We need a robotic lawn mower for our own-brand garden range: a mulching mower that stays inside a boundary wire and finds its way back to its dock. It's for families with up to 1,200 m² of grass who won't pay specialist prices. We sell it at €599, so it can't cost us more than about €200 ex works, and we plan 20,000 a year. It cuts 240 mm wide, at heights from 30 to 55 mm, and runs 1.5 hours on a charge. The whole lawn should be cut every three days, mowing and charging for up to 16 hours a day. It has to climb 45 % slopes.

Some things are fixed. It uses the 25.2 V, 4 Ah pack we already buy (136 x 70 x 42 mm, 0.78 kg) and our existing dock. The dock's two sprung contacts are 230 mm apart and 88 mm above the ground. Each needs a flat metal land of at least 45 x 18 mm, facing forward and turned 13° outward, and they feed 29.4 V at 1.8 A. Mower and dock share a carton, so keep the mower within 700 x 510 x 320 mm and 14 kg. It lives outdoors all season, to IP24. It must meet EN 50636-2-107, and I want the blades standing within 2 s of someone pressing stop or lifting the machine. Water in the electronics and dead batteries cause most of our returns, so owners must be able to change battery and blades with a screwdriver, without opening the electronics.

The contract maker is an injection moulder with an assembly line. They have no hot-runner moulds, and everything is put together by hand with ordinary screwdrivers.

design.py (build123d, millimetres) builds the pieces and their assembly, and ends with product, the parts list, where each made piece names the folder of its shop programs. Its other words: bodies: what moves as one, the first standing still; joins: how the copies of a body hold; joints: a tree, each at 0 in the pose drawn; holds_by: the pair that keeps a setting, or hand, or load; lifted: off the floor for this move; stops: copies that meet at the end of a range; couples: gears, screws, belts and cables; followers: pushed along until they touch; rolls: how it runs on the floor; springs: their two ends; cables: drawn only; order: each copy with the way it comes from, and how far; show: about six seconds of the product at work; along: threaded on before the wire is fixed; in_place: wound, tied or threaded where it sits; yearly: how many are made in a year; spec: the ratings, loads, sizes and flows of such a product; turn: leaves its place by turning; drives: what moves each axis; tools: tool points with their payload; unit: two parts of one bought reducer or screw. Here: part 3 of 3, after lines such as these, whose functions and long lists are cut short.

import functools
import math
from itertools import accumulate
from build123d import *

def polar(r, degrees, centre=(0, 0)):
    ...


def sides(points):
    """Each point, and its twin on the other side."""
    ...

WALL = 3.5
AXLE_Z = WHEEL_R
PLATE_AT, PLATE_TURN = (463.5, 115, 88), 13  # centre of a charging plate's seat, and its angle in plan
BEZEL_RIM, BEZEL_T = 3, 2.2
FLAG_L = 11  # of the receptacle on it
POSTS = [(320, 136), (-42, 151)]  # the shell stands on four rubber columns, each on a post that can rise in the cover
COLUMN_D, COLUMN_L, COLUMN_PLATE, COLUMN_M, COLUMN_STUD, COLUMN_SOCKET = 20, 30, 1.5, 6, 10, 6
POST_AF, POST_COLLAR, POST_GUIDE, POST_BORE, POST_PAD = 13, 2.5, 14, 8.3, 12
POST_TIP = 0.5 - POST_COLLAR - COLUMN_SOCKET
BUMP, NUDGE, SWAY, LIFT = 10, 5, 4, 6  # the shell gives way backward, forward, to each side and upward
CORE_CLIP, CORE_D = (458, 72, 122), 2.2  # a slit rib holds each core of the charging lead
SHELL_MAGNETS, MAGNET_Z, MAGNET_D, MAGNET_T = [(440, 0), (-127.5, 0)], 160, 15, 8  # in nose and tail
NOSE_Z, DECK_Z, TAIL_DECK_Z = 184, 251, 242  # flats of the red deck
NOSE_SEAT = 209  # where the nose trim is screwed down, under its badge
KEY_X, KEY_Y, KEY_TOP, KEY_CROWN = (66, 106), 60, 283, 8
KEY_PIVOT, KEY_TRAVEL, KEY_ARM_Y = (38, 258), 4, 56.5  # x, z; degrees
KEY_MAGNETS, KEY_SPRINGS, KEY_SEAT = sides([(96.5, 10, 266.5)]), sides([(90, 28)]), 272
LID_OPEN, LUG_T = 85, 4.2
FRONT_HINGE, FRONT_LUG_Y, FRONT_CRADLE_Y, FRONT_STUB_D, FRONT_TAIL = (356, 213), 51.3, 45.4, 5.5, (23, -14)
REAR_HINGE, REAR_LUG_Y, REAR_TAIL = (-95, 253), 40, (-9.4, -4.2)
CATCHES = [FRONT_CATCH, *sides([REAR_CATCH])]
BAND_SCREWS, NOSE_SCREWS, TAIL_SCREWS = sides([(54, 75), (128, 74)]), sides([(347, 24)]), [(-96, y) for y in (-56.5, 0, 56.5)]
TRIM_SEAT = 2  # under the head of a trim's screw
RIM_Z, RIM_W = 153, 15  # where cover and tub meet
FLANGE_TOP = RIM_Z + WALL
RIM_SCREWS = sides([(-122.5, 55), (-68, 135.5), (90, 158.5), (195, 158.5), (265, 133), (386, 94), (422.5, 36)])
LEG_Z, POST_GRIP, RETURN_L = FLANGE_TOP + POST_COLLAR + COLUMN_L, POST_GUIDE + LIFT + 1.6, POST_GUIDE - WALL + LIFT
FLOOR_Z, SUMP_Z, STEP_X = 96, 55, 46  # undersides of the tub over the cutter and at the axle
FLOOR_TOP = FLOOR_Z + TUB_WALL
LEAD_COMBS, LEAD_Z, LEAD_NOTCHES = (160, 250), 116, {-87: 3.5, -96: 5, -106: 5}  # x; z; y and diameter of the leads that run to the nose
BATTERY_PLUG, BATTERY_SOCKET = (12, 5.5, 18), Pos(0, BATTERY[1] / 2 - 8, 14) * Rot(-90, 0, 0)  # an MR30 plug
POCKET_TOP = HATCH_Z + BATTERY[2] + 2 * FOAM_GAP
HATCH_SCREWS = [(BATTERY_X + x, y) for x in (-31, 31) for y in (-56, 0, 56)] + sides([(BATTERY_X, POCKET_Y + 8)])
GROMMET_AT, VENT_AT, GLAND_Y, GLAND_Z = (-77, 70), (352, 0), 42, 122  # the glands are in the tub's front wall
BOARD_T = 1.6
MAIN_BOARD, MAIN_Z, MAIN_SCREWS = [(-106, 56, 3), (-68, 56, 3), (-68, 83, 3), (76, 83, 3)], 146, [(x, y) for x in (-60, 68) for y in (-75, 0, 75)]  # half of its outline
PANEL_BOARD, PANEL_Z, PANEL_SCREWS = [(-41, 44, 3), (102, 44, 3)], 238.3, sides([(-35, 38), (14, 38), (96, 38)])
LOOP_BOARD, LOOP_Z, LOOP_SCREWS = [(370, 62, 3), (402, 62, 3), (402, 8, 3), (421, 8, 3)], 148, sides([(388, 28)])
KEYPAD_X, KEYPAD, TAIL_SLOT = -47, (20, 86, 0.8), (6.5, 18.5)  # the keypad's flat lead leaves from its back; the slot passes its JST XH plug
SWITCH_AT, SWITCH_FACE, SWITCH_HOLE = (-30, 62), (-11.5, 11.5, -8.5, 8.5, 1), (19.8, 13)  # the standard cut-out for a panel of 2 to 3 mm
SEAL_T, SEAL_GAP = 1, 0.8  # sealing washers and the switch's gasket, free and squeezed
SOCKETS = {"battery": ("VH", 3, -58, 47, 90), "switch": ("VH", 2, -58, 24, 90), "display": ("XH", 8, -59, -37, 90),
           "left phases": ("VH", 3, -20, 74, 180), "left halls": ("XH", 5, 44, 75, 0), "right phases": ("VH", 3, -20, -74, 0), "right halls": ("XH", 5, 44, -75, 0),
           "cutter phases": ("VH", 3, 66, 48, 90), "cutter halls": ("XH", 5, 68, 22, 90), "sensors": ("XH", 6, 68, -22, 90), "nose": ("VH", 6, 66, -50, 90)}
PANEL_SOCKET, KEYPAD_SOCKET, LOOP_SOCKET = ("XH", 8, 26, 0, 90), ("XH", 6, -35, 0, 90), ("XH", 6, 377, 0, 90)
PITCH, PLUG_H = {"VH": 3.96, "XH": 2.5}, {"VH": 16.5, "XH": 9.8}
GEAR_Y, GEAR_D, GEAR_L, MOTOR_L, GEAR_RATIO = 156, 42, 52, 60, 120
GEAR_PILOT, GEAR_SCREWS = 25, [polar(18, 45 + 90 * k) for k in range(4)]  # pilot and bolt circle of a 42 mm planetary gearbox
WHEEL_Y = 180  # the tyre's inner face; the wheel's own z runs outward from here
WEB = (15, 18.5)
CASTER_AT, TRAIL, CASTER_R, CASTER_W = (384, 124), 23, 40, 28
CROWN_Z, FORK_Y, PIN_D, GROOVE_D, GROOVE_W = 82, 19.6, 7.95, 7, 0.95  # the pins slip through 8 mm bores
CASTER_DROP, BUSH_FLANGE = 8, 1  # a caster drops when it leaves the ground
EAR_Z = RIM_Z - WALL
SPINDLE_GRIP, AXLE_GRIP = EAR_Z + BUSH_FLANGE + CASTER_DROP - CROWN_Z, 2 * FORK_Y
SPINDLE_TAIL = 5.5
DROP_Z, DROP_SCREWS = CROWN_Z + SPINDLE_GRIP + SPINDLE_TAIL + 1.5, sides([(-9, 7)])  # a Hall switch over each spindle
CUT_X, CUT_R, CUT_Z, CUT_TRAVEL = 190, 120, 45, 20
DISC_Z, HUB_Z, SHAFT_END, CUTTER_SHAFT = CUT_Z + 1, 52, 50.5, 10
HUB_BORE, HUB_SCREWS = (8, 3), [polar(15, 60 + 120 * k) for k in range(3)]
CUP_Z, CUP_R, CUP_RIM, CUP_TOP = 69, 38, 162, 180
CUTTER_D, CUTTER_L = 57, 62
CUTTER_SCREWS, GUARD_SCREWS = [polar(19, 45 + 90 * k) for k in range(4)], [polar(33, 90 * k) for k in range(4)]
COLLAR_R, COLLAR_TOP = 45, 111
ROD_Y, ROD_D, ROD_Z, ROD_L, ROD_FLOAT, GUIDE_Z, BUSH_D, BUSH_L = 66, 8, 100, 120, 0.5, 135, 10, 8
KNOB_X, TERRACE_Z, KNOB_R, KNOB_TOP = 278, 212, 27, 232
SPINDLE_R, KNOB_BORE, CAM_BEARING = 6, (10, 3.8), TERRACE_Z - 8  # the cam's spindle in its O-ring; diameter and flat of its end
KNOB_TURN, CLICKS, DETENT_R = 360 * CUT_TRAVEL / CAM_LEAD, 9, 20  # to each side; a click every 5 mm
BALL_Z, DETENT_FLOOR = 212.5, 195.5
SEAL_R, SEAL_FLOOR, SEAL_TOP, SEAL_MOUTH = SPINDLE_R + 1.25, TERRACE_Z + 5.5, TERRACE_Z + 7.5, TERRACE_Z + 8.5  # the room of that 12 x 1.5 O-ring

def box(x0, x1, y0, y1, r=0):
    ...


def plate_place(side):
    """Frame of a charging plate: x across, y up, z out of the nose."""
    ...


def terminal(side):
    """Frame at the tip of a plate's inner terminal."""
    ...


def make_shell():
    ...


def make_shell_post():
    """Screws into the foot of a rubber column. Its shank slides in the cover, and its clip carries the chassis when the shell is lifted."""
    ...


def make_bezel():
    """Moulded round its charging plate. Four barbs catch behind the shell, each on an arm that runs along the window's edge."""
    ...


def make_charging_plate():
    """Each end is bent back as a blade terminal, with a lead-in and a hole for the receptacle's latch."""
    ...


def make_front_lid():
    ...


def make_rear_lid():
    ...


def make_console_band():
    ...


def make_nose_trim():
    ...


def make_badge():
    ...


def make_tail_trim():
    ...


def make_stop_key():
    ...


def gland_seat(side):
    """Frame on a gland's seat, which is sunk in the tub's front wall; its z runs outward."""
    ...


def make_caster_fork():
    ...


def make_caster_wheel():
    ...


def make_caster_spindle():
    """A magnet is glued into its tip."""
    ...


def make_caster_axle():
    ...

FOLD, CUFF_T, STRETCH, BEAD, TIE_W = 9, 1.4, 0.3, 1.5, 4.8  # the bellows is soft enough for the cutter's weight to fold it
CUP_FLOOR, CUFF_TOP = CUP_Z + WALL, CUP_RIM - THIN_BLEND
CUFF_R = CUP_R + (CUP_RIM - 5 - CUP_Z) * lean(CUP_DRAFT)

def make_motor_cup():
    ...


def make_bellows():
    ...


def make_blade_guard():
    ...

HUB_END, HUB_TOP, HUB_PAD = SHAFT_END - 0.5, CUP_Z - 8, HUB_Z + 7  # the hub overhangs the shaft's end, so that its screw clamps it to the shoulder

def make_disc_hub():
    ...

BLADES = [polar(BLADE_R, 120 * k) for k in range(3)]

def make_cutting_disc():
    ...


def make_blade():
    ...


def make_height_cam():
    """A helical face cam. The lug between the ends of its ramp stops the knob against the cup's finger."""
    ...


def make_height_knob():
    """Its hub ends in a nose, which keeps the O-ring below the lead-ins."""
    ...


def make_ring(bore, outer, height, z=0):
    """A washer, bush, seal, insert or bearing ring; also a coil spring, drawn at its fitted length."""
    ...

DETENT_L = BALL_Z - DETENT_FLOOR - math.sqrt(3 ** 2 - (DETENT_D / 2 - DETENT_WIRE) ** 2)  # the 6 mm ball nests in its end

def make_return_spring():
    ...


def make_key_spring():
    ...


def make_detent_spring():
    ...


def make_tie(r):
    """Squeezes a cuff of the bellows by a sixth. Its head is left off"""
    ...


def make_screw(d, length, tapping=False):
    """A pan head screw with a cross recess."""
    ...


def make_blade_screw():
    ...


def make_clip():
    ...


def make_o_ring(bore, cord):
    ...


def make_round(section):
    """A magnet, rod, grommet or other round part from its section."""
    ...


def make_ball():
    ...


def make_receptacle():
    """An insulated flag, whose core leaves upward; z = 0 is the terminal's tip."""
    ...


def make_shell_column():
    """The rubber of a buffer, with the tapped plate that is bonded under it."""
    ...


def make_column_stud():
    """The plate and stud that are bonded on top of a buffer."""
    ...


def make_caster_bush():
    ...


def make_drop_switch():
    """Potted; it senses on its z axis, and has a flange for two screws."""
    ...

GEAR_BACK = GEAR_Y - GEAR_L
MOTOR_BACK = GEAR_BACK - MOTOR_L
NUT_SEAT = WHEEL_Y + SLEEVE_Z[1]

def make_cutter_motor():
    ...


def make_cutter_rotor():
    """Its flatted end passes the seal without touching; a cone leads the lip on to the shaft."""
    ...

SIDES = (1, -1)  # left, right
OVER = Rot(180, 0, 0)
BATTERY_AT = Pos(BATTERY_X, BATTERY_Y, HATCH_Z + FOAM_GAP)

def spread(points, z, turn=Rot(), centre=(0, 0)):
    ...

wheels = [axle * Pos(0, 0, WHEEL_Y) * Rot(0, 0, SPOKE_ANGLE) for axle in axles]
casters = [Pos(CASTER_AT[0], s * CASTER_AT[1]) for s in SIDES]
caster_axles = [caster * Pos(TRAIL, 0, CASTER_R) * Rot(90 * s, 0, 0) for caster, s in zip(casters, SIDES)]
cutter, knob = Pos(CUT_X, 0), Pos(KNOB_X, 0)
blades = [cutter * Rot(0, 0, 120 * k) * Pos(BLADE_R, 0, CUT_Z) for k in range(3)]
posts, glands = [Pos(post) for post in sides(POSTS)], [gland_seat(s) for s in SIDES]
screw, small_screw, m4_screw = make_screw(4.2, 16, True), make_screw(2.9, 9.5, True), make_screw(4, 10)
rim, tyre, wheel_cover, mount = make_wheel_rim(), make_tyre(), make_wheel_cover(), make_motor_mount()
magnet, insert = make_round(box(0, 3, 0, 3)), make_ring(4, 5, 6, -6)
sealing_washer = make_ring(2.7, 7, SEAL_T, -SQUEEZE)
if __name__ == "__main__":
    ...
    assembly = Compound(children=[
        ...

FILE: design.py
        *[wheel * wheel_cover for wheel in wheels],  # Wheel cover
        *[caster * p * make_caster_bush() for caster in casters for p in (Pos(0, 0, FLOOR_Z + BUSH_FLANGE), Pos(0, 0, EAR_Z) * OVER)],  # Caster bush
        *[caster * make_caster_fork() for caster in casters],  # Caster fork
        *[caster * Pos(0, 0, CROWN_Z) * make_caster_spindle() for caster in casters],  # Caster spindle
        *[caster * Pos(0, 0, CROWN_Z + SPINDLE_GRIP) * Rot(0, 0, 180) * make_clip() for caster in casters],  # Spindle clip
        *[caster * Pos(0, 0, CROWN_Z + SPINDLE_GRIP + SPINDLE_TAIL) * OVER * magnet for caster in casters],  # Spindle magnet
        *[caster * Pos(0, 0, DROP_Z) * make_drop_switch() for caster in casters],  # Drop switch
        *[caster * p * small_screw for caster in casters for p in spread(DROP_SCREWS, DROP_Z + 2.5)],  # Drop switch screw
        *[axle * make_caster_wheel() for axle in caster_axles],  # Caster wheel
        *[axle * Pos(0, 0, -FORK_Y) * make_caster_axle() for axle in caster_axles],  # Caster axle
        *[axle * Pos(0, 0, FORK_Y) * make_clip() for axle in caster_axles],  # Axle clip
        *[Pos(CUT_X, s * ROD_Y, ROD_Z) * make_round([(0, 0), (3.2, 0), (4, 0.8), (4, ROD_L - 0.8), (3.2, ROD_L), (0, ROD_L)]) for s in SIDES],  # Guide rod
        cutter * make_motor_cup(),  # Motor cup-1
        *[Pos(CUT_X, s * ROD_Y, z) * make_ring(ROD_D + 0.1, BUSH_D, BUSH_L) for s in SIDES for z in (GUIDE_Z, CUP_TOP - BUSH_L)],  # Guide bush
        cutter * make_bellows(),  # Bellows-1

        Pos(CUT_X, 0, FLOOR_TOP + BEAD) * make_tie(COLLAR_R),  # Collar tie-1
        Pos(CUT_X, 0, CUFF_TOP - BEAD - TIE_W) * make_tie(CUFF_R),  # Cup tie-1
        cutter * make_cutter_motor(),  # Cutter motor-1
        cutter * make_cutter_rotor(),  # Cutter rotor-1
        *[cutter * p * m4_screw for p in spread(CUTTER_SCREWS, CUP_Z, OVER)],  # Cutter motor screw
        Pos(CUT_X, 0, CUP_Z - 6) * make_round([(9, 0), (9, 5), (7.8, 5), (7.8, 1.2), (6, 2.5), (5, 1.2), (5, 0)]),  # Cutter seal-1
        cutter * make_blade_guard(),  # Blade guard-1
        *[cutter * p * make_screw(3.5, 13, True) for p in spread(GUARD_SCREWS, CUP_Z - WALL, OVER)],  # Guard screw
        cutter * make_disc_hub(),  # Disc hub-1
        Pos(CUT_X, 0, HUB_END) * OVER * make_ring(4.3, 12, 1.6),  # Hub washer-1
        Pos(CUT_X, 0, HUB_END - 1.6) * OVER * m4_screw,  # Hub screw-1
        cutter * make_cutting_disc(),  # Cutting disc-1
        *[cutter * p * m4_screw for p in spread(HUB_SCREWS, HUB_Z - 3, OVER)],  # Disc screw
        *[cutter * p * insert for p in spread(BLADES, DISC_Z, OVER)],  # Blade insert
        *[blade * make_blade() for blade in blades],  # Blade
        *[blade * OVER * make_blade_screw() for blade in blades],  # Blade screw
        knob * make_height_cam(),  # Height cam-1
        Pos(KNOB_X, 0, (SEAL_FLOOR + SEAL_TOP) / 2) * make_o_ring(2 * SPINDLE_R, 1.5),  # Cam O-ring-1
        knob * make_height_knob(),  # Height knob-1
        Pos(KNOB_X, 0, KNOB_TOP) * screw,  # Knob screw-1
        Pos(KNOB_X + DETENT_R, 0, DETENT_FLOOR) * make_detent_spring(),  # Detent spring-1
        Pos(KNOB_X + DETENT_R, 0, BALL_Z) * make_ball(),  # Detent ball-1
        Pos() * make_stop_key(),  # Stop key-1
        *[p * make_key_spring() for p in spread(KEY_SPRINGS, DECK_Z)],  # Key spring
        *[Pos(at) * magnet for at in KEY_MAGNETS],  # Key magnet
        Pos() * make_console_band(),  # Console band-1
        *[p * sealing_washer for p in spread(BAND_SCREWS, DECK_Z - WALL, OVER)],  # Band screw washer
        *[p * make_screw(2.9, 13, True) for p in spread(BAND_SCREWS, DECK_Z - WALL - SEAL_GAP, OVER)],  # Band screw
        Pos() * make_rear_lid(),  # Rear lid-1
        Pos() * make_tail_trim(),  # Tail trim-1
        *[p * small_screw for p in spread(TAIL_SCREWS, TAIL_DECK_Z + TRIM_SEAT)],  # Tail trim screw
        Pos() * make_front_lid(),  # Front lid-1
        *[Pos(catch) * magnet for catch in CATCHES],  # Lid magnet
        *[Pos(catch) * OVER * magnet for catch in CATCHES],  # Deck magnet
        Pos() * make_nose_trim(),  # Nose trim-1
        *[p * small_screw for p in spread(NOSE_SCREWS, NOSE_SEAT + TRIM_SEAT)],  # Nose trim screw
        Pos() * make_badge(),  # Badge-1
        Pos() * make_shell(),  # Shell-1
        *[plate_place(s) * make_bezel() for s in SIDES],  # Bezel
        *[plate_place(s) * Pos(0, 0, BEZEL_T) * make_charging_plate() for s in SIDES],  # Charging plate
        *[terminal(s) * make_receptacle() for s in SIDES],  # Plate receptacle
        *[p * make_round(box(0, MAGNET_D / 2, 0, MAGNET_T)) for p in spread(SHELL_MAGNETS, MAGNET_Z)],  # Shell magnet
        *[post * Pos(0, 0, LEG_Z) * OVER * make_ring(COLUMN_M, COLUMN_M + 1, COLUMN_STUD, -COLUMN_STUD) for post in posts],  # Column insert
        *[post * Pos(0, 0, LEG_Z - COLUMN_L) * make_column_stud() for post in posts],  # Column stud
        *[post * Pos(0, 0, LEG_Z - COLUMN_L) * make_shell_column() for post in posts],  # Shell column
        *[post * Pos(0, 0, FLANGE_TOP) * OVER * make_shell_post() for post in posts],  # Shell post
        *[post * Pos(0, 0, RIM_Z - RETURN_L) * make_return_spring() for post in posts],  # Return spring
        *[post * Pos(0, 0, FLANGE_TOP - POST_GRIP) * make_ring(8.4, 16, 1.6) for post in posts],  # Post washer
        *[post * Pos(0, 0, FLANGE_TOP - POST_GRIP) * OVER * make_clip() for post in posts],  # Post clip
    ])


# ---------------------------------------------------------------- product
X, Y, Z, DOWN = [1, 0, 0], [0, 1, 0], [0, 0, 1], [0, 0, -1]
BLACK, GLOSS, RED, GREY, DARK = "#323236 plastic", "#121214 gloss plastic", "#dc1418 plastic", "#b6b8bc plastic", "#26272a plastic"
LEFT_RIGHT = ((1, "left", 1), (2, "right", -1))


def copies(name, first, last=0):
    """Copies 1 to first, or first to last."""
    return [f"{name}-{k}" for k in (range(first, last + 1) if last else range(1, first + 1))]


def of(k, *names):
    return [f"{name}-{k}" for name in names]


def made(material, finish, *names):
    return {name: {"folder": name.lower().replace(" ", "_"), "material": material, "finish": finish} for name in names}


def bought(what, *names, **more):
    return {name: {"bought": what, **more} for name in names}


def tapped(d, pitch, points, z0, z1, male=False):
    return [{"male": male, "d": d, "pitch": pitch, "from": [x, y, z0], "to": [x, y, z1]} for x, y in points]


def put(what, way=Z, travel=30, **more):
    return {"put": what if isinstance(what, list) else [what], "from": way, "travel": travel, **more}


def drive_steps(k, s):
    out, back = [0, s, 0], [0, -s, 0]
    unit = [{"put": of(k, "Motor mount")}, put(of(k, "Wheel bearing outer", "Wheel bearing inner"), back),  # a sleeve through the seal's empty seat backs the inner ring as the shaft goes in
            put(of(k, "Wheel motor", "Wheel rotor", "Gearbox", "Gearbox output"), back, 80), put(copies("Gearbox screw", 4 * k - 3, 4 * k), out), put(of(k, "Wheel seal"), out, 50), put(of(k, "Mount O-ring"), back, 110)]
    return [{"group": f"drive {k}", "steps": unit}, put(f"@drive {k}", out, 130), put(copies("Mount screw", 4 * k - 3, 4 * k), out)]


def caster_steps(k, s):
    unit = [{"put": of(k, "Caster fork")}, put(of(k, "Caster spindle"), DOWN, 130), put(of(k, "Spindle magnet")), put(of(k, "Caster wheel"), DOWN, 60), put(of(k, "Caster axle"), [0, s, 0], 50), put(of(k, "Axle clip"), [-1, 0, 0], 30)]
    return [put(of(2 * k - 1, "Caster bush"), DOWN), put(of(2 * k, "Caster bush")), {"group": f"caster {k}", "steps": unit}, put(f"@caster {k}", DOWN, 100),
            put(of(k, "Spindle clip"), X, 12), put(of(k, "Drop switch")), put(copies("Drop switch screw", 2 * k - 1, 2 * k))]


def gland_steps(k, s):
    out = list(Plane(gland_seat(s)).z_dir)
    return [put(of(k, "Port seal"), out), put(of(k, "Cable gland"), out), {"put": of(k, "Gland nut"), "path": [[-7 * v for v in out], [0, 0, 50]]}]


def wheel_steps(k, s):
    out = [0, s, 0]
    return [{"group": f"wheel {k}", "steps": [{"put": of(k, "Wheel hub")}, put(of(k, "Wheel rim"), out, 50), put(of(k, "Tyre"), out, 50)]}, put(f"@wheel {k}", out, 50), put(of(k, "Wheel washer"), out), put(of(k, "Wheel nut"), out), put(of(k, "Wheel cover"), out)]


def plug(name, across=0):
    """Where a lead leaves its plug on the main board."""
    series, _, x, y, angle = SOCKETS[name]
    return ["frame", [*polar(across, angle, (x, y)), MAIN_Z + BOARD_T + PLUG_H[series]], Z]


def lead(d, *points, colour="black"):
    """A cable through points: (place, direction) on the frame, or (body, place, direction)."""
    return {"d": d, "finish": f"{colour} rubber", "through": [["frame", *p][-3:] for p in points]}


def wheel_lead(d, name, s, x):
    """Over the board's edge, and back under it to the motor's end cap."""
    start, inward = SOCKETS[name][2], [0, -s, 0]
    return lead(d, plug(name), ([0.8 * start, s * 90, 181], [-start / 100, s, 0]), ([0.5 * start, s * 105, 160], [-start / 100, 0, -1]), ([x, s * 84, 134], inward), ([x, s * 63, 133], inward), ([x, s * (MOTOR_BACK + 4), AXLE_Z + 18], DOWN))


def cutter_lead(d, name, y):
    """An arch that follows the height travel, and drops into the cup."""
    start = SOCKETS[name][3]
    return lead(d, plug(name), ([84, start, 200], [1, 0, 1]), ("carrier", [CUT_X - 12, y, CUP_TOP + 5], DOWN), ("carrier", [CUT_X - 12, y, CUP_FLOOR + CUTTER_L], DOWN))


def combed(y, *points):
    """A lead through its notches in the tub: where it starts and passes over the main board's edge, and where it goes on."""
    return lead(LEAD_NOTCHES[y], *points[:2], *(([x, y, LEAD_Z], X) for x in LEAD_COMBS), *points[2:], colour="grey")


def in_gland(s, z):
    seat = Plane(gland_seat(s))
    return list(seat.from_local_coords((0, 0, z))), list(seat.z_dir)


def nose_leads(s, colour):
    """What the lead of one side parts into at its gland: a core up through the shell's clip and down to a plate, and three to a drop switch."""
    (x, y, z), (clip_x, clip_y, clip_z) = in_gland(s, 23)[0], CORE_CLIP
    crimp = (terminal(s) * Pos(0, FLAG_L, -2.5)).position
    return [lead(CORE_D, ([x, y, z + 1], X), ([x + 12, y + s * 8, z + 9], [0.5, s, 0]), ("shell", [clip_x, s * clip_y, clip_z], [0, s, 0]), ("shell", list(crimp), DOWN), colour=colour),
            lead(2.6, ([x, y, z - 1], X), ([x + 2, y + s * 22, z], [-0.6, s, 0.1]), ([CASTER_AT[0] + 28, s * 106, 146], [-0.2, s * 0.3, 1]), ([CASTER_AT[0] + 4, s * (CASTER_AT[1] - 8), DROP_Z + 3], [-1, 0, 0]), colour="grey")]


MAIN_PLUGS = ["Supply plug-1", "Nose plug-1", *copies("Power plug", 4), *copies("Hall plug", 3), "Sensor plug-1", "Display plug-1"]
PANEL_PARTS, PANEL_PLUGS = ["Display-1", "Stop header-1"], ["Display plug-2", "Keypad plug-1"]
POST_PARTS = [copy for name in ("Shell column", "Shell post", "Post washer", "Post clip") for copy in copies(name, 4)]
COLUMN = f"rubber buffer {COLUMN_D} x {COLUMN_L}, 40 Shore A, with an M{COLUMN_M} stud and an M{COLUMN_M} socket, locking patch"
TAIL_LIFT, YAW = (round(math.degrees(travel / (POSTS[0][0] - POSTS[1][0] + more)), 2) for travel, more in ((LIFT, 15), (SWAY, 6)))
GEARMOTOR = "brushless planetary gearbox motor 42 mm, 24 V 25 W, 3600 rpm, 120:1, Hall sensors"
SWITCH = "sealed rocker switch, IP65, 16 A, snap-in for a 19.8 x 13 cut-out in a panel of 2 to 3 mm, with panel gasket"
CUTTER = "brushless motor 57 mm, 24 V 75 W, 2900 rpm, Hall sensors, two ball bearings, 10 mm shaft with a flatted 8 mm end"

product = {
    "name": "Robotic mulching lawn mower, 240 mm cut, 4 Ah",
    "yearly": 20000,
    "pieces": {
        **made("ASA", BLACK, "Shell"),
        **made("ASA", GLOSS, "Front lid", "Wheel cover", "Badge"),
        **made("PC", GLOSS, "Rear lid"),
        **made("ASA", GREY, "Console band", "Nose trim", "Tail trim", "Height knob"),
        **made("ASA", RED, "Chassis cover", "Stop key", "Bezel"),
        **made("PP-GF30", DARK, "Chassis tub", "Battery hatch", "Blade guard"),
        **made("PP-GF30", RED, "Wheel rim"),
        **made("PA6-GF30", DARK, "Motor mount", "Caster fork", "Motor cup", "Cutting disc"),
        **made("PP", DARK, "Caster wheel"),
        **made("acetal (POM)", "white plastic", "Height cam"),
        **made("cold-heading steel C10C", "zinc steel", "Wheel hub"),
        "Shell post": {"folder": "shell_post", "material": "stainless steel 304", "finish": "stainless steel", "threads": tapped(COLUMN_M, 1, [(0, 0)], -POST_COLLAR, POST_TIP, True)},
        **made("TPE", "#2c2c2e rubber", "Tyre"),
        **made("rubber EPDM", "black rubber", "Bellows"),  # 45 Shore A
        **made("silicone", "#d8dadc rubber", "Rim gasket", "Hatch gasket"),  # 30 Shore A
        **made("foam", "dark grey foam", "Battery pad"),
        **made("PET", "clear", "Display film"),
        "Disc hub": {"folder": "disc_hub", "material": "aluminium A380", "finish": "aluminium", "threads": tapped(4, 0.7, HUB_SCREWS, HUB_Z, HUB_PAD)},
        **made("brass C260", "nickel", "Charging plate"),
        **made("stainless steel 420", "stainless steel", "Blade"),
        **made("stainless steel 304", "stainless steel", "Caster spindle", "Caster axle", "Return spring", "Key spring", "Detent spring"),
        **made("FR4", "green", "Main board", "Display board", "Sensor board", "Stop board"),
        **bought("TAPPING 4.2x16", "Rim screw", "Mount screw", "Knob screw", finish="stainless steel"),
        **bought("TAPPING 3.5x13", "Guard screw", finish="stainless steel"),
        **bought("TAPPING 2.9x9.5", "Main board screw", "Sensor board screw", "Display board screw", "Tail trim screw", "Nose trim screw", "Drop switch screw", finish="stainless steel"),
        **bought("TAPPING 2.9x13", "Band screw", finish="stainless steel"),
        **bought("ISO7045 M4x10", "Hatch screw", finish="stainless steel"),
        **bought("ISO7045 M4x10 with locking patch", "Hub screw", "Disc screw", finish="stainless steel"),
        **bought("ISO7045 M4x10 self-sealing, with locking patch", "Cutter motor screw", finish="stainless steel"),  # the O-ring under its head is left off
        **bought("ISO7045 M3x8 self-sealing, with locking patch", "Gearbox screw", finish="stainless steel"),  # the O-ring under its head is left off
        **bought("ISO7045 M3x20", "Rain pin", finish="stainless steel"),
        **bought("DIN 923 shoulder screw M4, shoulder 5.5 x 1, with locking patch", "Blade screw", material="stainless steel 304", finish="stainless steel", threads=tapped(4, 0.7, [(0, 0)], -1, -7, True)),
        **bought("rubber sealing washer for M3, 2.7 x 7 x 1", "Rain pin washer", "Band screw washer", material="rubber EPDM", finish="black rubber"),
        **bought("ISO4032 M3", "Rain pin nut"),
        **bought("INSERT M4x6", "Hatch insert", "Blade insert"),
        **bought(f"INSERT M{COLUMN_M}x{COLUMN_STUD}", "Column insert"),
        **bought("DIN 7349 heavy washer M4, 4.3 x 12 x 1.6", "Hub washer", material="stainless steel 304", finish="stainless steel"),
        **bought("ISO7089 M8", "Wheel washer", "Post washer", finish="stainless steel"),
        **bought("ISO7040 M8", "Wheel nut", finish="stainless steel"),
        **bought("DIN6799 7", "Spindle clip", "Axle clip", "Post clip", finish="stainless steel"),
        **bought("BEARING 6901", "Wheel bearing outer", "Wheel bearing inner"),
        **bought("flanged polymer plain bush 8 x 10 x 10", "Caster bush", material="acetal (POM)", finish="#d8d0a8 plastic"),
        **bought(COLUMN, "Shell column", material="rubber NR", finish="black rubber", threads=tapped(COLUMN_M, 1, [(0, 0)], 0, COLUMN_SOCKET)),
        **bought(COLUMN, "Column stud", material="stainless steel 304", finish="stainless steel", threads=tapped(COLUMN_M, 1, [(0, 0)], COLUMN_L, COLUMN_L + COLUMN_STUD, True)),
        **bought("potted flange-mount Hall switch, 5 V, open drain, IP67, releases at 20 mT", "Drop switch", finish="black plastic", grams=4),
        **bought(f"ground shaft {ROD_D} h6 x {ROD_L}, chamfered", "Guide rod", material="stainless steel 420", finish="stainless steel"),
        **bought("BALL 6", "Detent ball", finish="stainless steel"),
        **bought("ORING 52x2", "Mount O-ring"),
        **bought("ORING 12x1.5", "Cam O-ring"),
        **bought("MAGNET 6x3", "Key magnet", "Lid magnet", "Deck magnet", "Spindle magnet"),
        **bought(f"MAGNET {MAGNET_D}x{MAGNET_T}", "Shell magnet"),
        **bought("GLAND M12", "Cable gland"),
        **bought("ISO4035 M12x1.5", "Gland nut"),
        **bought(SWITCH, "Main switch", finish="black plastic", grams=5),
        **bought(SWITCH, "Switch gasket", material="silicone", finish="black rubber"),
        **bought("radial lip seal 12 x 22 x 6", "Wheel seal", material="rubber NBR", finish="black rubber"),
        **bought("radial lip seal 10 x 18 x 5", "Cutter seal", material="rubber NBR", finish="black rubber"),
        **bought("rubber sealing washer for M12, 11.7 x 15 x 1", "Port seal", material="rubber EPDM", finish="black rubber"),
        **bought("rubber grommet 5 x 10", "Grommet", material="rubber EPDM", finish="black rubber"),
        **bought("snap-in PTFE membrane vent 12 mm", "Vent plug", material="PA6", finish="black plastic"),
        **bought("PTFE-lined bronze bush 8 x 10 x 8", "Guide bush", material="phosphor bronze", finish="bronze"),
        **bought("cable tie 4.8 mm", "Collar tie", "Cup tie", material="PA6", finish="white plastic"),
        **bought("JST VH 2-way header and plug, 10 A", "Supply plug", material="PA6", finish="white plastic"),
        **bought("JST VH 3-way header and plug, 10 A", "Power plug", material="PA6", finish="white plastic"),
        **bought("JST VH 6-way header and plug, 10 A", "Nose plug", material="PA6", finish="white plastic"),
        **bought("JST XH 5-way header and plug", "Hall plug", material="PA6", finish="white plastic"),
        **bought("JST XH 6-way header and plug", "Sensor plug", "Keypad plug", material="PA6", finish="white plastic"),
        **bought("right-angle pin header, 4-way, 2.54 mm", "Stop header", material="PA6", finish="black plastic"),  # its pins are left off
        **bought("JST XH 8-way header and plug", "Display plug", material="PA6", finish="white plastic"),
        **bought("LCD module 128 x 64, I2C, 3.3 V, with backlight and pin header", "Display", finish="#8c9c78 plastic", grams=22),
        **bought("self-adhesive membrane keypad, five embossed keys on metal domes, IP65, flat lead from its back", "Keypad", material="PET", finish=DARK),  # drawn flat
        **bought("lithium-ion battery pack 7S2P, 25.2 V 4 Ah, with protection board, thermistor and MR30 socket", "Battery", finish="#2060c0 plastic", grams=780),
        **bought("MR30 keyed 3-way plug, 15 A", "Battery plug", material="PA6", finish="yellow plastic"),
        **bought("insulated flag receptacle for a 6.3 x 0.8 tab, with a positive latch", "Plate receptacle", material="PA6", finish="blue plastic"),
        **bought(GEARMOTOR, "Wheel motor", finish="black steel", grams=310),
        **bought(GEARMOTOR, "Wheel rotor", finish="steel", grams=110),
        **bought(GEARMOTOR, "Gearbox", finish="steel", grams=200, threads=tapped(3, 0.5, GEAR_SCREWS, GEAR_Y, GEAR_Y - 7)),
        **bought(GEARMOTOR, "Gearbox output", finish="steel", grams=200, threads=tapped(8, 1.25, [(0, 0)], WHEEL_Y + WEB[0], NUT_SEAT + 13, True)),
        **bought(CUTTER, "Cutter motor", finish="aluminium", grams=520, threads=tapped(4, 0.7, CUTTER_SCREWS, CUP_FLOOR, CUP_FLOOR + 9)),
        **bought(CUTTER, "Cutter rotor", finish="steel", grams=200, threads=tapped(4, 0.7, [(0, 0)], SHAFT_END, SHAFT_END + 10)),
    },
    "bodies": {
        "frame": ["Chassis tub-1"],
        **{f"{side} wheel": of(k, "Gearbox output", "Wheel bearing inner", "Wheel hub", "Wheel rim", "Tyre", "Wheel washer", "Wheel nut", "Wheel cover") for k, side, s in LEFT_RIGHT},
        **{f"{side} rotor": of(k, "Wheel rotor") for k, side, s in LEFT_RIGHT},
        **{f"{side} fork": of(k, "Caster fork", "Caster spindle", "Spindle magnet", "Spindle clip", "Caster axle", "Axle clip") for k, side, s in LEFT_RIGHT},
        **{f"{side} caster": of(k, "Caster wheel") for k, side, s in LEFT_RIGHT},
        "carrier": [*of(1, "Motor cup", "Cutter motor", "Cutter seal", "Blade guard", "Cup tie"), *copies("Guide bush", 4), *copies("Cutter motor screw", 4), *copies("Guard screw", 4)],
        "disc": [*of(1, "Cutter rotor", "Disc hub", "Hub washer", "Hub screw", "Cutting disc"), *copies("Disc screw", 3), *copies("Blade insert", 3), *copies("Blade screw", 3)],
        **{f"blade {k}": of(k, "Blade") for k in (1, 2, 3)},
        "knob": of(1, "Height cam", "Height knob", "Knob screw"),
        "detent": ["Detent ball-1"],
        "stop key": ["Stop key-1", *copies("Key magnet", 2)],
        "front lid": ["Front lid-1", "Lid magnet-1"],
        "rear lid": ["Rear lid-1", *copies("Lid magnet", 2, 3)],
        "posts": POST_PARTS,
        "shell": ["Shell-1", *copies("Shell magnet", 2), *copies("Bezel", 2), *copies("Charging plate", 2), *copies("Plate receptacle", 2), *copies("Column insert", 4), *copies("Column stud", 4)],
    },
    "joins": [
        *[[c, "Chassis tub-1", "press"] for c in copies("Hatch insert", len(HATCH_SCREWS))],  # heat-set
        *[[c, "Chassis tub-1", "press"] for c in copies("Caster bush", 4)],
        ["Battery plug-1", "Battery-1", "press"],  # held by its sprung contacts
        *[[c, "Chassis tub-1", "snap"] for c in ("Vent plug-1", "Grommet-1")],
        *[[c, "Main board-1", "solder"] for c in MAIN_PLUGS],  # the header is soldered, and the plug drawn as one with it
        *[[c, "Display board-1", "solder"] for c in PANEL_PARTS + PANEL_PLUGS],
        ["Stop board-1", "Stop header-1", "solder"],
        ["Sensor plug-2", "Sensor board-1", "solder"],
        *[[c, "Chassis cover-1", "glue"] for c in ("Display film-1", "Keypad-1")],
        ["Badge-1", "Nose trim-1", "glue"],
        ["Main switch-1", "Chassis cover-1", "snap"],
        *[[c, "Chassis cover-1", "glue"] for c in copies("Deck magnet", 3)],
        *[[*of(k, a, b), how] for k in (1, 2) for a, b, how in (
            ("Wheel bearing outer", "Motor mount", "press"), ("Wheel seal", "Motor mount", "press"), ("Wheel rim", "Wheel hub", "overmould"), ("Tyre", "Wheel rim", "overmould"), ("Spindle magnet", "Caster spindle", "glue"),
            ("Wheel cover", "Wheel rim", "snap"), ("Caster spindle", "Caster fork", "press"), ("Caster axle", "Caster fork", "press"), ("Spindle clip", "Caster spindle", "snap"), ("Axle clip", "Caster axle", "snap"), ("Bezel", "Charging plate", "overmould"))],
        *[[*of(k, "Wheel bearing inner", "Gearbox output"), "press"] for k in (1, 2)],  # a k5 fit, drawn at its nominal size
        *[[*of(k, "Plate receptacle", "Charging plate"), "snap"] for k in (1, 2)],
        *[[c, "Motor cup-1", "glue"] for c in copies("Guide bush", 4)],
        ["Cutter seal-1", "Motor cup-1", "press"],
        ["Bellows-1", "Chassis tub-1", "press"],  # stretched over the collar, and tied
        ["Collar tie-1", "Bellows-1", "tie"],
        *[[c, "Cutting disc-1", "press"] for c in copies("Blade insert", 3)],  # heat-set
        *[[c, "Stop key-1", "glue"] for c in copies("Key magnet", 2)],
        ["Lid magnet-1", "Front lid-1", "glue"],
        *[[c, "Rear lid-1", "glue"] for c in copies("Lid magnet", 2, 3)],
        *[[c, "Shell-1", "glue"] for c in copies("Shell magnet", 2)],
        *[[c, "Shell-1", "press"] for c in copies("Column insert", 4)],  # heat-set
        *[[*of(k, "Post clip", "Shell post"), "snap"] for k in (1, 2, 3, 4)],
        *[[c, "Shell-1", "snap"] for c in copies("Bezel", 2)],
    ],
    "joints": [
        *[joint for k, side, s in LEFT_RIGHT for joint in (
            {"name": f"{side} wheel", "type": "hinge", "on": "frame", "moves": f"{side} wheel", "at": [0, s * (GEAR_Y + 5), AXLE_Z], "axis": Y},
            {"name": f"{side} rotor", "type": "hinge", "on": "frame", "moves": f"{side} rotor", "at": [0, s * (GEAR_BACK - 3), AXLE_Z], "axis": Y},
            {"name": f"{side} swivel", "type": "turn-slide", "on": "frame", "moves": f"{side} fork", "at": [CASTER_AT[0], s * CASTER_AT[1], FLOOR_Z + 3], "axis": Z, "range": {"slide": [-CASTER_DROP, 0], "turn": [-180, 180]}, "lifted": True},
            {"name": f"{side} caster", "type": "hinge", "on": f"{side} fork", "moves": f"{side} caster", "at": [CASTER_AT[0] + TRAIL, s * CASTER_AT[1], CASTER_R], "axis": Y})],
        {"name": "height", "type": "slide", "on": "frame", "moves": "carrier", "at": [CUT_X, ROD_Y, CUP_RIM], "axis": Z, "range": [-CUT_TRAVEL, CUT_TRAVEL]},
        {"name": "cutter", "type": "hinge", "on": "carrier", "moves": "disc", "at": [CUT_X, 0, CUP_FLOOR + 5], "axis": DOWN},
        *[{"name": f"blade {k + 1}", "type": "hinge", "on": "disc", "moves": f"blade {k + 1}", "at": [CUT_X + x, y, CUT_Z + 0.3], "axis": Z, "holds_by": "load"} for k, (x, y) in enumerate(BLADES)],
        {"name": "knob", "type": "hinge", "on": "frame", "moves": "knob", "at": [KNOB_X, 0, TERRACE_Z + 5], "axis": Z, "range": [-KNOB_TURN, KNOB_TURN], "holds_by": ["Detent ball-1", "Height knob-1"]},
        {"name": "detent", "type": "slide", "on": "frame", "moves": "detent", "at": [KNOB_X + DETENT_R, 0, BALL_Z - 1], "axis": Z, "range": [-2, 0]},
        {"name": "stop key", "type": "hinge", "on": "frame", "moves": "stop key", "at": [KEY_PIVOT[0], KEY_ARM_Y + 3, KEY_PIVOT[1]], "axis": Y, "range": [0, KEY_TRAVEL]},
        # Magnets hold each lid shut, and its weight past centre holds it open
        {"name": "front lid", "type": "hinge", "on": "frame", "moves": "front lid", "at": [FRONT_HINGE[0], FRONT_CRADLE_Y, FRONT_HINGE[1]], "axis": Y, "range": [0, LID_OPEN], "holds_by": "hand"},
        {"name": "rear lid", "type": "hinge", "on": "frame", "moves": "rear lid", "at": [REAR_HINGE[0], REAR_LUG_Y + 4, REAR_HINGE[1]], "axis": [0, -1, 0], "range": [0, LID_OPEN], "holds_by": "hand"},
        # Each post rises by itself, and the columns bend every way. Listed are a level lift, a lift by the tail, a push along and a push on the nose's side
        {"name": "lift", "type": "turn-slide", "on": "frame", "moves": "posts", "at": [POSTS[0][0] + POST_AF / math.sqrt(3), 0, FLANGE_TOP], "axis": Z, "about": Y, "range": {"slide": [0, LIFT], "turn": [0, TAIL_LIFT]}},
        {"name": "float", "type": "turn-slide", "on": "posts", "moves": "shell", "at": [POSTS[1][0], 0, LEG_Z], "axis": X, "about": Z, "range": {"slide": [-BUMP, NUDGE], "turn": [-YAW, YAW]}},
    ],
    "stops": [
        {"joint": "height", "at": -CUT_TRAVEL, "between": ["Motor cup-1", "Chassis tub-1"]},
        {"joint": "height", "at": CUT_TRAVEL, "between": ["Motor cup-1", "Chassis cover-1"]},
        *[{"joint": "knob", "at": s * KNOB_TURN, "between": ["Height cam-1", "Motor cup-1"]} for s in SIDES],
        {"joint": "stop key", "at": 0, "between": ["Stop key-1", "Console band-1"]},
        {"joint": "stop key", "at": KEY_TRAVEL, "between": ["Stop key-1", "Chassis cover-1"]},
        *[{"joint": lid.lower(), "at": LID_OPEN, "between": [f"{lid}-1", "Chassis cover-1"]} for lid in ("Front lid", "Rear lid")],
        *[{"joint": "float.slide", "at": at, "between": ["Shell-1", "Chassis cover-1"]} for at in (-BUMP, NUDGE)],
        *[{"joint": joint, "at": at, "between": [copy, "Chassis cover-1"]} for joint, at, copy in (("lift.slide", 0, "Shell post-1"), ("lift.slide", LIFT, "Post washer-1"), ("lift.turn", 0, "Shell post-3"), ("lift.turn", TAIL_LIFT, "Post washer-3"))],
        *[{"joint": f"{side} swivel.slide", "at": at, "between": [f"{piece}-{k}", f"Caster bush-{bush}"]} for k, side, s in LEFT_RIGHT for at, piece, bush in ((0, "Caster fork", 2 * k - 1), (-CASTER_DROP, "Spindle clip", 2 * k))],
    ],
    "couples": [{"follows": f"{side} rotor", "drive": f"{side} wheel", "ratio": GEAR_RATIO, "between": of(k, "Wheel rotor", "Gearbox output"), "unit": True} for k, side, s in LEFT_RIGHT],
    "followers": [{"joint": "height", "between": ["Motor cup-1", "Height cam-1"], "toward": -1}, {"joint": "detent", "between": ["Detent ball-1", "Height knob-1"], "toward": 1}],
    "springs": [
        *[{"copy": f"Return spring-{k + 1}", "from": ["posts", [x, y, RIM_Z - RETURN_L]], "to": ["frame", [x, y, RIM_Z]]} for k, (x, y) in enumerate(sides(POSTS))],
        *[{"copy": f"Shell column-{k + 1}", "from": ["posts", [x, y, LEG_Z - COLUMN_L]], "to": ["shell", [x, y, LEG_Z - COLUMN_PLATE]]} for k, (x, y) in enumerate(sides(POSTS))],  # each gives 3 N a mm sideways
        *[{"copy": f"Key spring-{k + 1}", "from": ["frame", [x, y, DECK_Z]], "to": ["stop key", [x, y, KEY_SEAT]]} for k, (x, y) in enumerate(KEY_SPRINGS)],
        {"copy": "Detent spring-1", "from": ["frame", [KNOB_X + DETENT_R, 0, DETENT_FLOOR]], "to": ["detent", [KNOB_X + DETENT_R, 0, DETENT_FLOOR + DETENT_L]]},
        {"copy": "Bellows-1", "from": ["frame", [CUT_X, 0, FLOOR_TOP]], "to": ["carrier", [CUT_X, 0, CUFF_TOP]]},  # a seal that stretches, and no spring
    ],
    "drives": [
        *[{"joint": f"{side} wheel", "by": of(k, "Wheel motor", "Wheel rotor"), "rated": 4, "peak": 8, "speed": 180} for k, side, s in LEFT_RIGHT],
        {"joint": "cutter", "by": ["Cutter motor-1", "Cutter rotor-1"], "rated": 0.24, "peak": 0.34, "speed": 2900 * 6},  # at 3.5 A, and at the bridge's limit of 5 A
    ],
    "tools": [{"on": "Cutting disc-1", "at": [CUT_X, 0, CUT_Z], "payload_kg": 0}],
    "rolls": {"along": X, "wheels": [[f"{side} {joint}", f"{piece}-{k}"] for k, side, s in LEFT_RIGHT for joint, piece in (("wheel", "Tyre"), ("caster", "Caster wheel"))]},
    # Rails
    #   VBAT   21 to 29.4 V from the 7S2P pack, 10 A fuse, main switch; mean 2.7 A, peak 10 A; the pack's protection trips before the fuse
    #   VMOT   VBAT through the stop switch (a P-FET), for the three bridges; it is on only while both stop latches are set and the controller allows it; 1k across the switch charges the bridges' capacitors beforehand, and is too weak to turn a motor
    #   +5V    step-down converter from VBAT, 1 A: gate drivers, which go on braking when VMOT is off; Hall sensors in the motors, drop switches, buzzer
    #   +3V3   regulator from +5V, 0.3 A: controller, display, sensors
    #   charge 29.4 V 1.8 A from the nose plates, through a 3 A fuse, a diode, a P-FET and a shunt to the pack's side of the main switch; the controller switches it on between 0 and 45 C, until the pack is full
    # Loads and inputs
    #   wheel motors (1.4 A, peak 2.5) and cutter (3.5 A, peak 5): a three-phase bridge each, with a shunt in every leg; phase lead and Hall lead
    #   cutter brake: the lower FETs short the windings, and comparators chop them at 5 A; the disc stands in about 1 s
    #   stop key: while it is up, each of its two magnets holds a Hall switch on the stop board closed; a press, a lost magnet or a broken core clears a latch, and only the START key sets it again
    #   display, keypad, stop board and rain pins: on the display board; eight-core display lead
    #   bump and lift: a three-axis Hall sensor behind the shell's nose magnet (sensor board) and one before its tail magnet (main board); each reads 8 mT or more, and trips at a shift of 2.5 mm
    #   lift by the chassis: the casters drop, and their magnets leave the drop switches; a four-core nose lead to each side, with one core for a charging plate
    #   boundary wire: two coils on the sensor board; six-core sensor lead
    "cables": [
        # A lead of several cores is drawn as its sheath
        lead(5, plug("battery"), ([-68, 59, 182], [-0.64, 0.77, 0]), ([*GROMMET_AT, 160], DOWN), ([*GROMMET_AT, POCKET_TOP - 10], DOWN), (list((BATTERY_AT * BATTERY_SOCKET * Pos(0, -BATTERY_PLUG[1] / 2, BATTERY_PLUG[2] - 4)).position), DOWN)),
        # The leads to the cover lie in loops, so that it lifts far enough to unplug them
        *[lead(2.4, plug("switch", 2 * s), ([-30, 18 + 2 * s, 186], X), ([30 - 2 * s, 42, 192], Y), ([0, 64 - 2 * s, 200], [-1, 0, 0]), ([SWITCH_AT[0] + 3.5 * s, SWITCH_AT[1], DECK_Z + SEAL_GAP - 17], Z), colour="red") for s in SIDES],
        *[wheel_lead(d, f"{side} {what}", s, x) for k, side, s in LEFT_RIGHT for d, what, x in ((4, "phases", -6), (3.5, "halls", 6))],
        cutter_lead(4.5, "cutter phases", 8),
        cutter_lead(3.5, "cutter halls", -2),
        lead(3.5, plug("display"), ([-25, -58, 186], [1, -0.3, 0]), ([60, -58, 192], [1, 0.4, 0]), ([72, -18, 198], [-0.5, 1, 0]), ([*PANEL_SOCKET[2:4], PANEL_Z - PLUG_H["XH"]], Z), colour="grey"),
        lead(0.3, ([KEYPAD_X, 0, DECK_Z], DOWN), ([KEYPAD_X, 0, PANEL_Z - 12], DOWN), ([*KEYPAD_SOCKET[2:4], PANEL_Z - PLUG_H["XH"]], Z), colour="white"),
        combed(-87, plug("sensors"), ([92, -40, 168], [1, -0.8, -0.4]), ([325, -50, 150], [1, 0.7, 0.7]), ([364, -9, 173], [1, 0.7, 0]), ([*LOOP_SOCKET[2:4], LOOP_Z + BOARD_T + PLUG_H["XH"]], DOWN)),
        combed(-96, plug("nose", 6), ([88, -56, 182], [1, -0.7, 0]), ([322, -46, 122], [0.7, 1, 0]), ([352, 22, 122], [0.5, 1, 0]), in_gland(1, -26), in_gland(1, 23)),
        combed(-106, plug("nose", -6), ([88, -70, 182], [1, -0.7, 0]), ([330, -62, 122], [1, 0.5, 0]), in_gland(-1, -26), in_gland(-1, 23)),
        *nose_leads(1, "red"),
        *nose_leads(-1, "black"),
    ],
    "order": [
        {"put": ["Chassis tub-1"]},
        put(copies("Hatch insert", len(HATCH_SCREWS)), DOWN),
        put("Port seal-3", DOWN),
        put("Vent plug-1", DOWN),
        put("Grommet-1"),
        *[step for k, side, s in LEFT_RIGHT for step in (*gland_steps(k, s), *drive_steps(k, s), *caster_steps(k, s))],
        put(copies("Guide rod", 2), Z, 60),
        put("Bellows-1", Z, 60),
        {"put": ["Collar tie-1"], "in_place": "tied"},
        put("Height cam-1", Z, 40),
        {"group": "cutter", "steps": [{"put": ["Motor cup-1"]}, put(["Guide bush-2", "Guide bush-4"]), put(["Guide bush-1", "Guide bush-3"], DOWN), put(["Cutter motor-1", "Cutter rotor-1"], Z, 140), put(copies("Cutter motor screw", 4), DOWN), put("Cutter seal-1", DOWN)]},
        put("@cutter", Z, 190),
        {"put": ["Cup tie-1"], "in_place": "tied"},
        {"group": "main board", "steps": [{"put": ["Main board-1"]}, put(MAIN_PLUGS)]},
        put("@main board"),
        put(copies("Main board screw", 6)),
        {"group": "sensor board", "steps": [{"put": ["Sensor board-1"]}, put("Sensor plug-2")]},
        put("@sensor board"),
        put(copies("Sensor board screw", 2)),
        put("Rim gasket-1", Z, 90),
        {"group": "display board", "steps": [{"put": ["Display board-1"]}, put(PANEL_PARTS), put("Stop board-1"), put(PANEL_PLUGS, DOWN)]},
        {"group": "stop key", "steps": [{"put": ["Stop key-1"]}, put(copies("Key magnet", 2), DOWN)]},
        {"group": "rear lid", "steps": [{"put": ["Rear lid-1"]}, put(copies("Lid magnet", 2, 3), DOWN)]},

        {"group": "cover", "steps": [
            {"put": ["Chassis cover-1"]}, put([*copies("Deck magnet", 3), "Display film-1", "Keypad-1", *copies("Rain pin washer", 2), *copies("Key spring", 2)]), put(["Main switch-1", "Switch gasket-1"]),
            put("@display board", DOWN, 110), put(copies("Display board screw", 6), DOWN), put(copies("Rain pin", 2)), put(copies("Rain pin nut", 2), DOWN),
            put("@stop key"), put("Console band-1", Z, 50), put(copies("Band screw washer", 4), DOWN), put(copies("Band screw", 4), DOWN)]},
        put("@cover", Z, 90),
        put(copies("Rim screw", len(RIM_SCREWS))),
        put(["Detent spring-1", "Cam O-ring-1"]),
        put("Detent ball-1"),
        put("Height knob-1"),
        put("Knob screw-1"),
        put("@rear lid", Z, 50),
        put("Tail trim-1"),
        put(copies("Tail trim screw", len(TAIL_SCREWS))),
        {"group": "front lid", "steps": [{"put": ["Front lid-1"]}, put("Lid magnet-1", DOWN)]},
        put("@front lid", Z, 60),
        put("Nose trim-1", Z, 60),
        put(copies("Nose trim screw", 2)),
        put("Badge-1"),
        put("Battery pad-2", DOWN, 90),
        put("Battery-1", DOWN, 90),
        {"put": ["Battery plug-1"], "path": [[0, 10, 0], [0, 0, -40]]},
        {"group": "hatch", "steps": [{"put": ["Battery hatch-1"]}, put(["Battery pad-1", "Hatch gasket-1"])]},
        put("@hatch", DOWN),
        put(copies("Hatch screw", len(HATCH_SCREWS)), DOWN),
        put("Blade guard-1", DOWN, 40),
        put(copies("Guard screw", 4), DOWN),
        put("Disc hub-1", DOWN),
        put("Hub washer-1", DOWN),
        put("Hub screw-1", DOWN),
        {"group": "disc", "steps": [{"put": ["Cutting disc-1"]}, put(copies("Blade insert", 3), DOWN), put(copies("Blade", 3), DOWN), put(copies("Blade screw", 3), DOWN)]},
        put("@disc", DOWN),
        put(copies("Disc screw", 3), DOWN),
        *[step for k, side, s in LEFT_RIGHT for step in wheel_steps(k, s)],
        *[{"group": f"contact {k}", "steps": [{"put": of(k, "Bezel")}, put(of(k, "Charging plate"), [*polar(1, s * PLATE_TURN), 0])]} for k, side, s in LEFT_RIGHT],
        *[{"group": f"column {k}", "steps": [{"put": of(k, "Shell column", "Column stud")}, put(of(k, "Shell post"), DOWN)]} for k in (1, 2, 3, 4)],
        {"group": "shell", "steps": [{"put": ["Shell-1"]}, put([*copies("Shell magnet", 2), *copies("Column insert", 4)], DOWN), *[put(f"@column {k}", DOWN) for k in (1, 2, 3, 4)],
                                     *[put(f"@contact {k}", [*polar(1, s * PLATE_TURN), 0]) for k, side, s in LEFT_RIGHT]]},
        put("@shell", Z, 260),
        put(copies("Return spring", 4), DOWN),
        put(copies("Post washer", 4), DOWN),
        put(copies("Post clip", 4), [-1, 0, 0], 12),
        *[{"put": of(k, "Plate receptacle"), "path": [[*polar(-9, s * PLATE_TURN), 0], [0, 0, -70]]} for k, side, s in LEFT_RIGHT],
    ],
    "show": [
        {"move": {"front lid": 80, "rear lid": 70}, "seconds": 0.7},
        {"move": {"knob": -108}, "seconds": 0.7},
        {"move": {"front lid": 0, "rear lid": 0}, "seconds": 0.5},
        {"move": {"roll": -200}, "seconds": 0.9},
        {"move": {"left swivel.turn": 180, "right swivel.turn": -180, "cutter": 360}, "seconds": 0.6},
        {"move": {"roll": 350, "cutter": 2880}, "seconds": 2, "steady": True},
        {"move": {"float.slide": -BUMP, "cutter": 3240}, "seconds": 0.3},
        {"move": {"float.slide": 0, "roll": 300, "stop key": KEY_TRAVEL, "cutter": 3420}, "seconds": 0.5},
        {"move": {"stop key": 0, "lift.turn": TAIL_LIFT}, "seconds": 0.3},
    ],
    "spec": {"size": [626, 456, KEY_TOP], "grams": 12000, "volts": 25.2, "ip": 24, "run_hours": 1.5,
             "work": [{"drive": "knob", "by": "hand", "out": "height", "travel": 2 * CUT_TRAVEL}]},
}
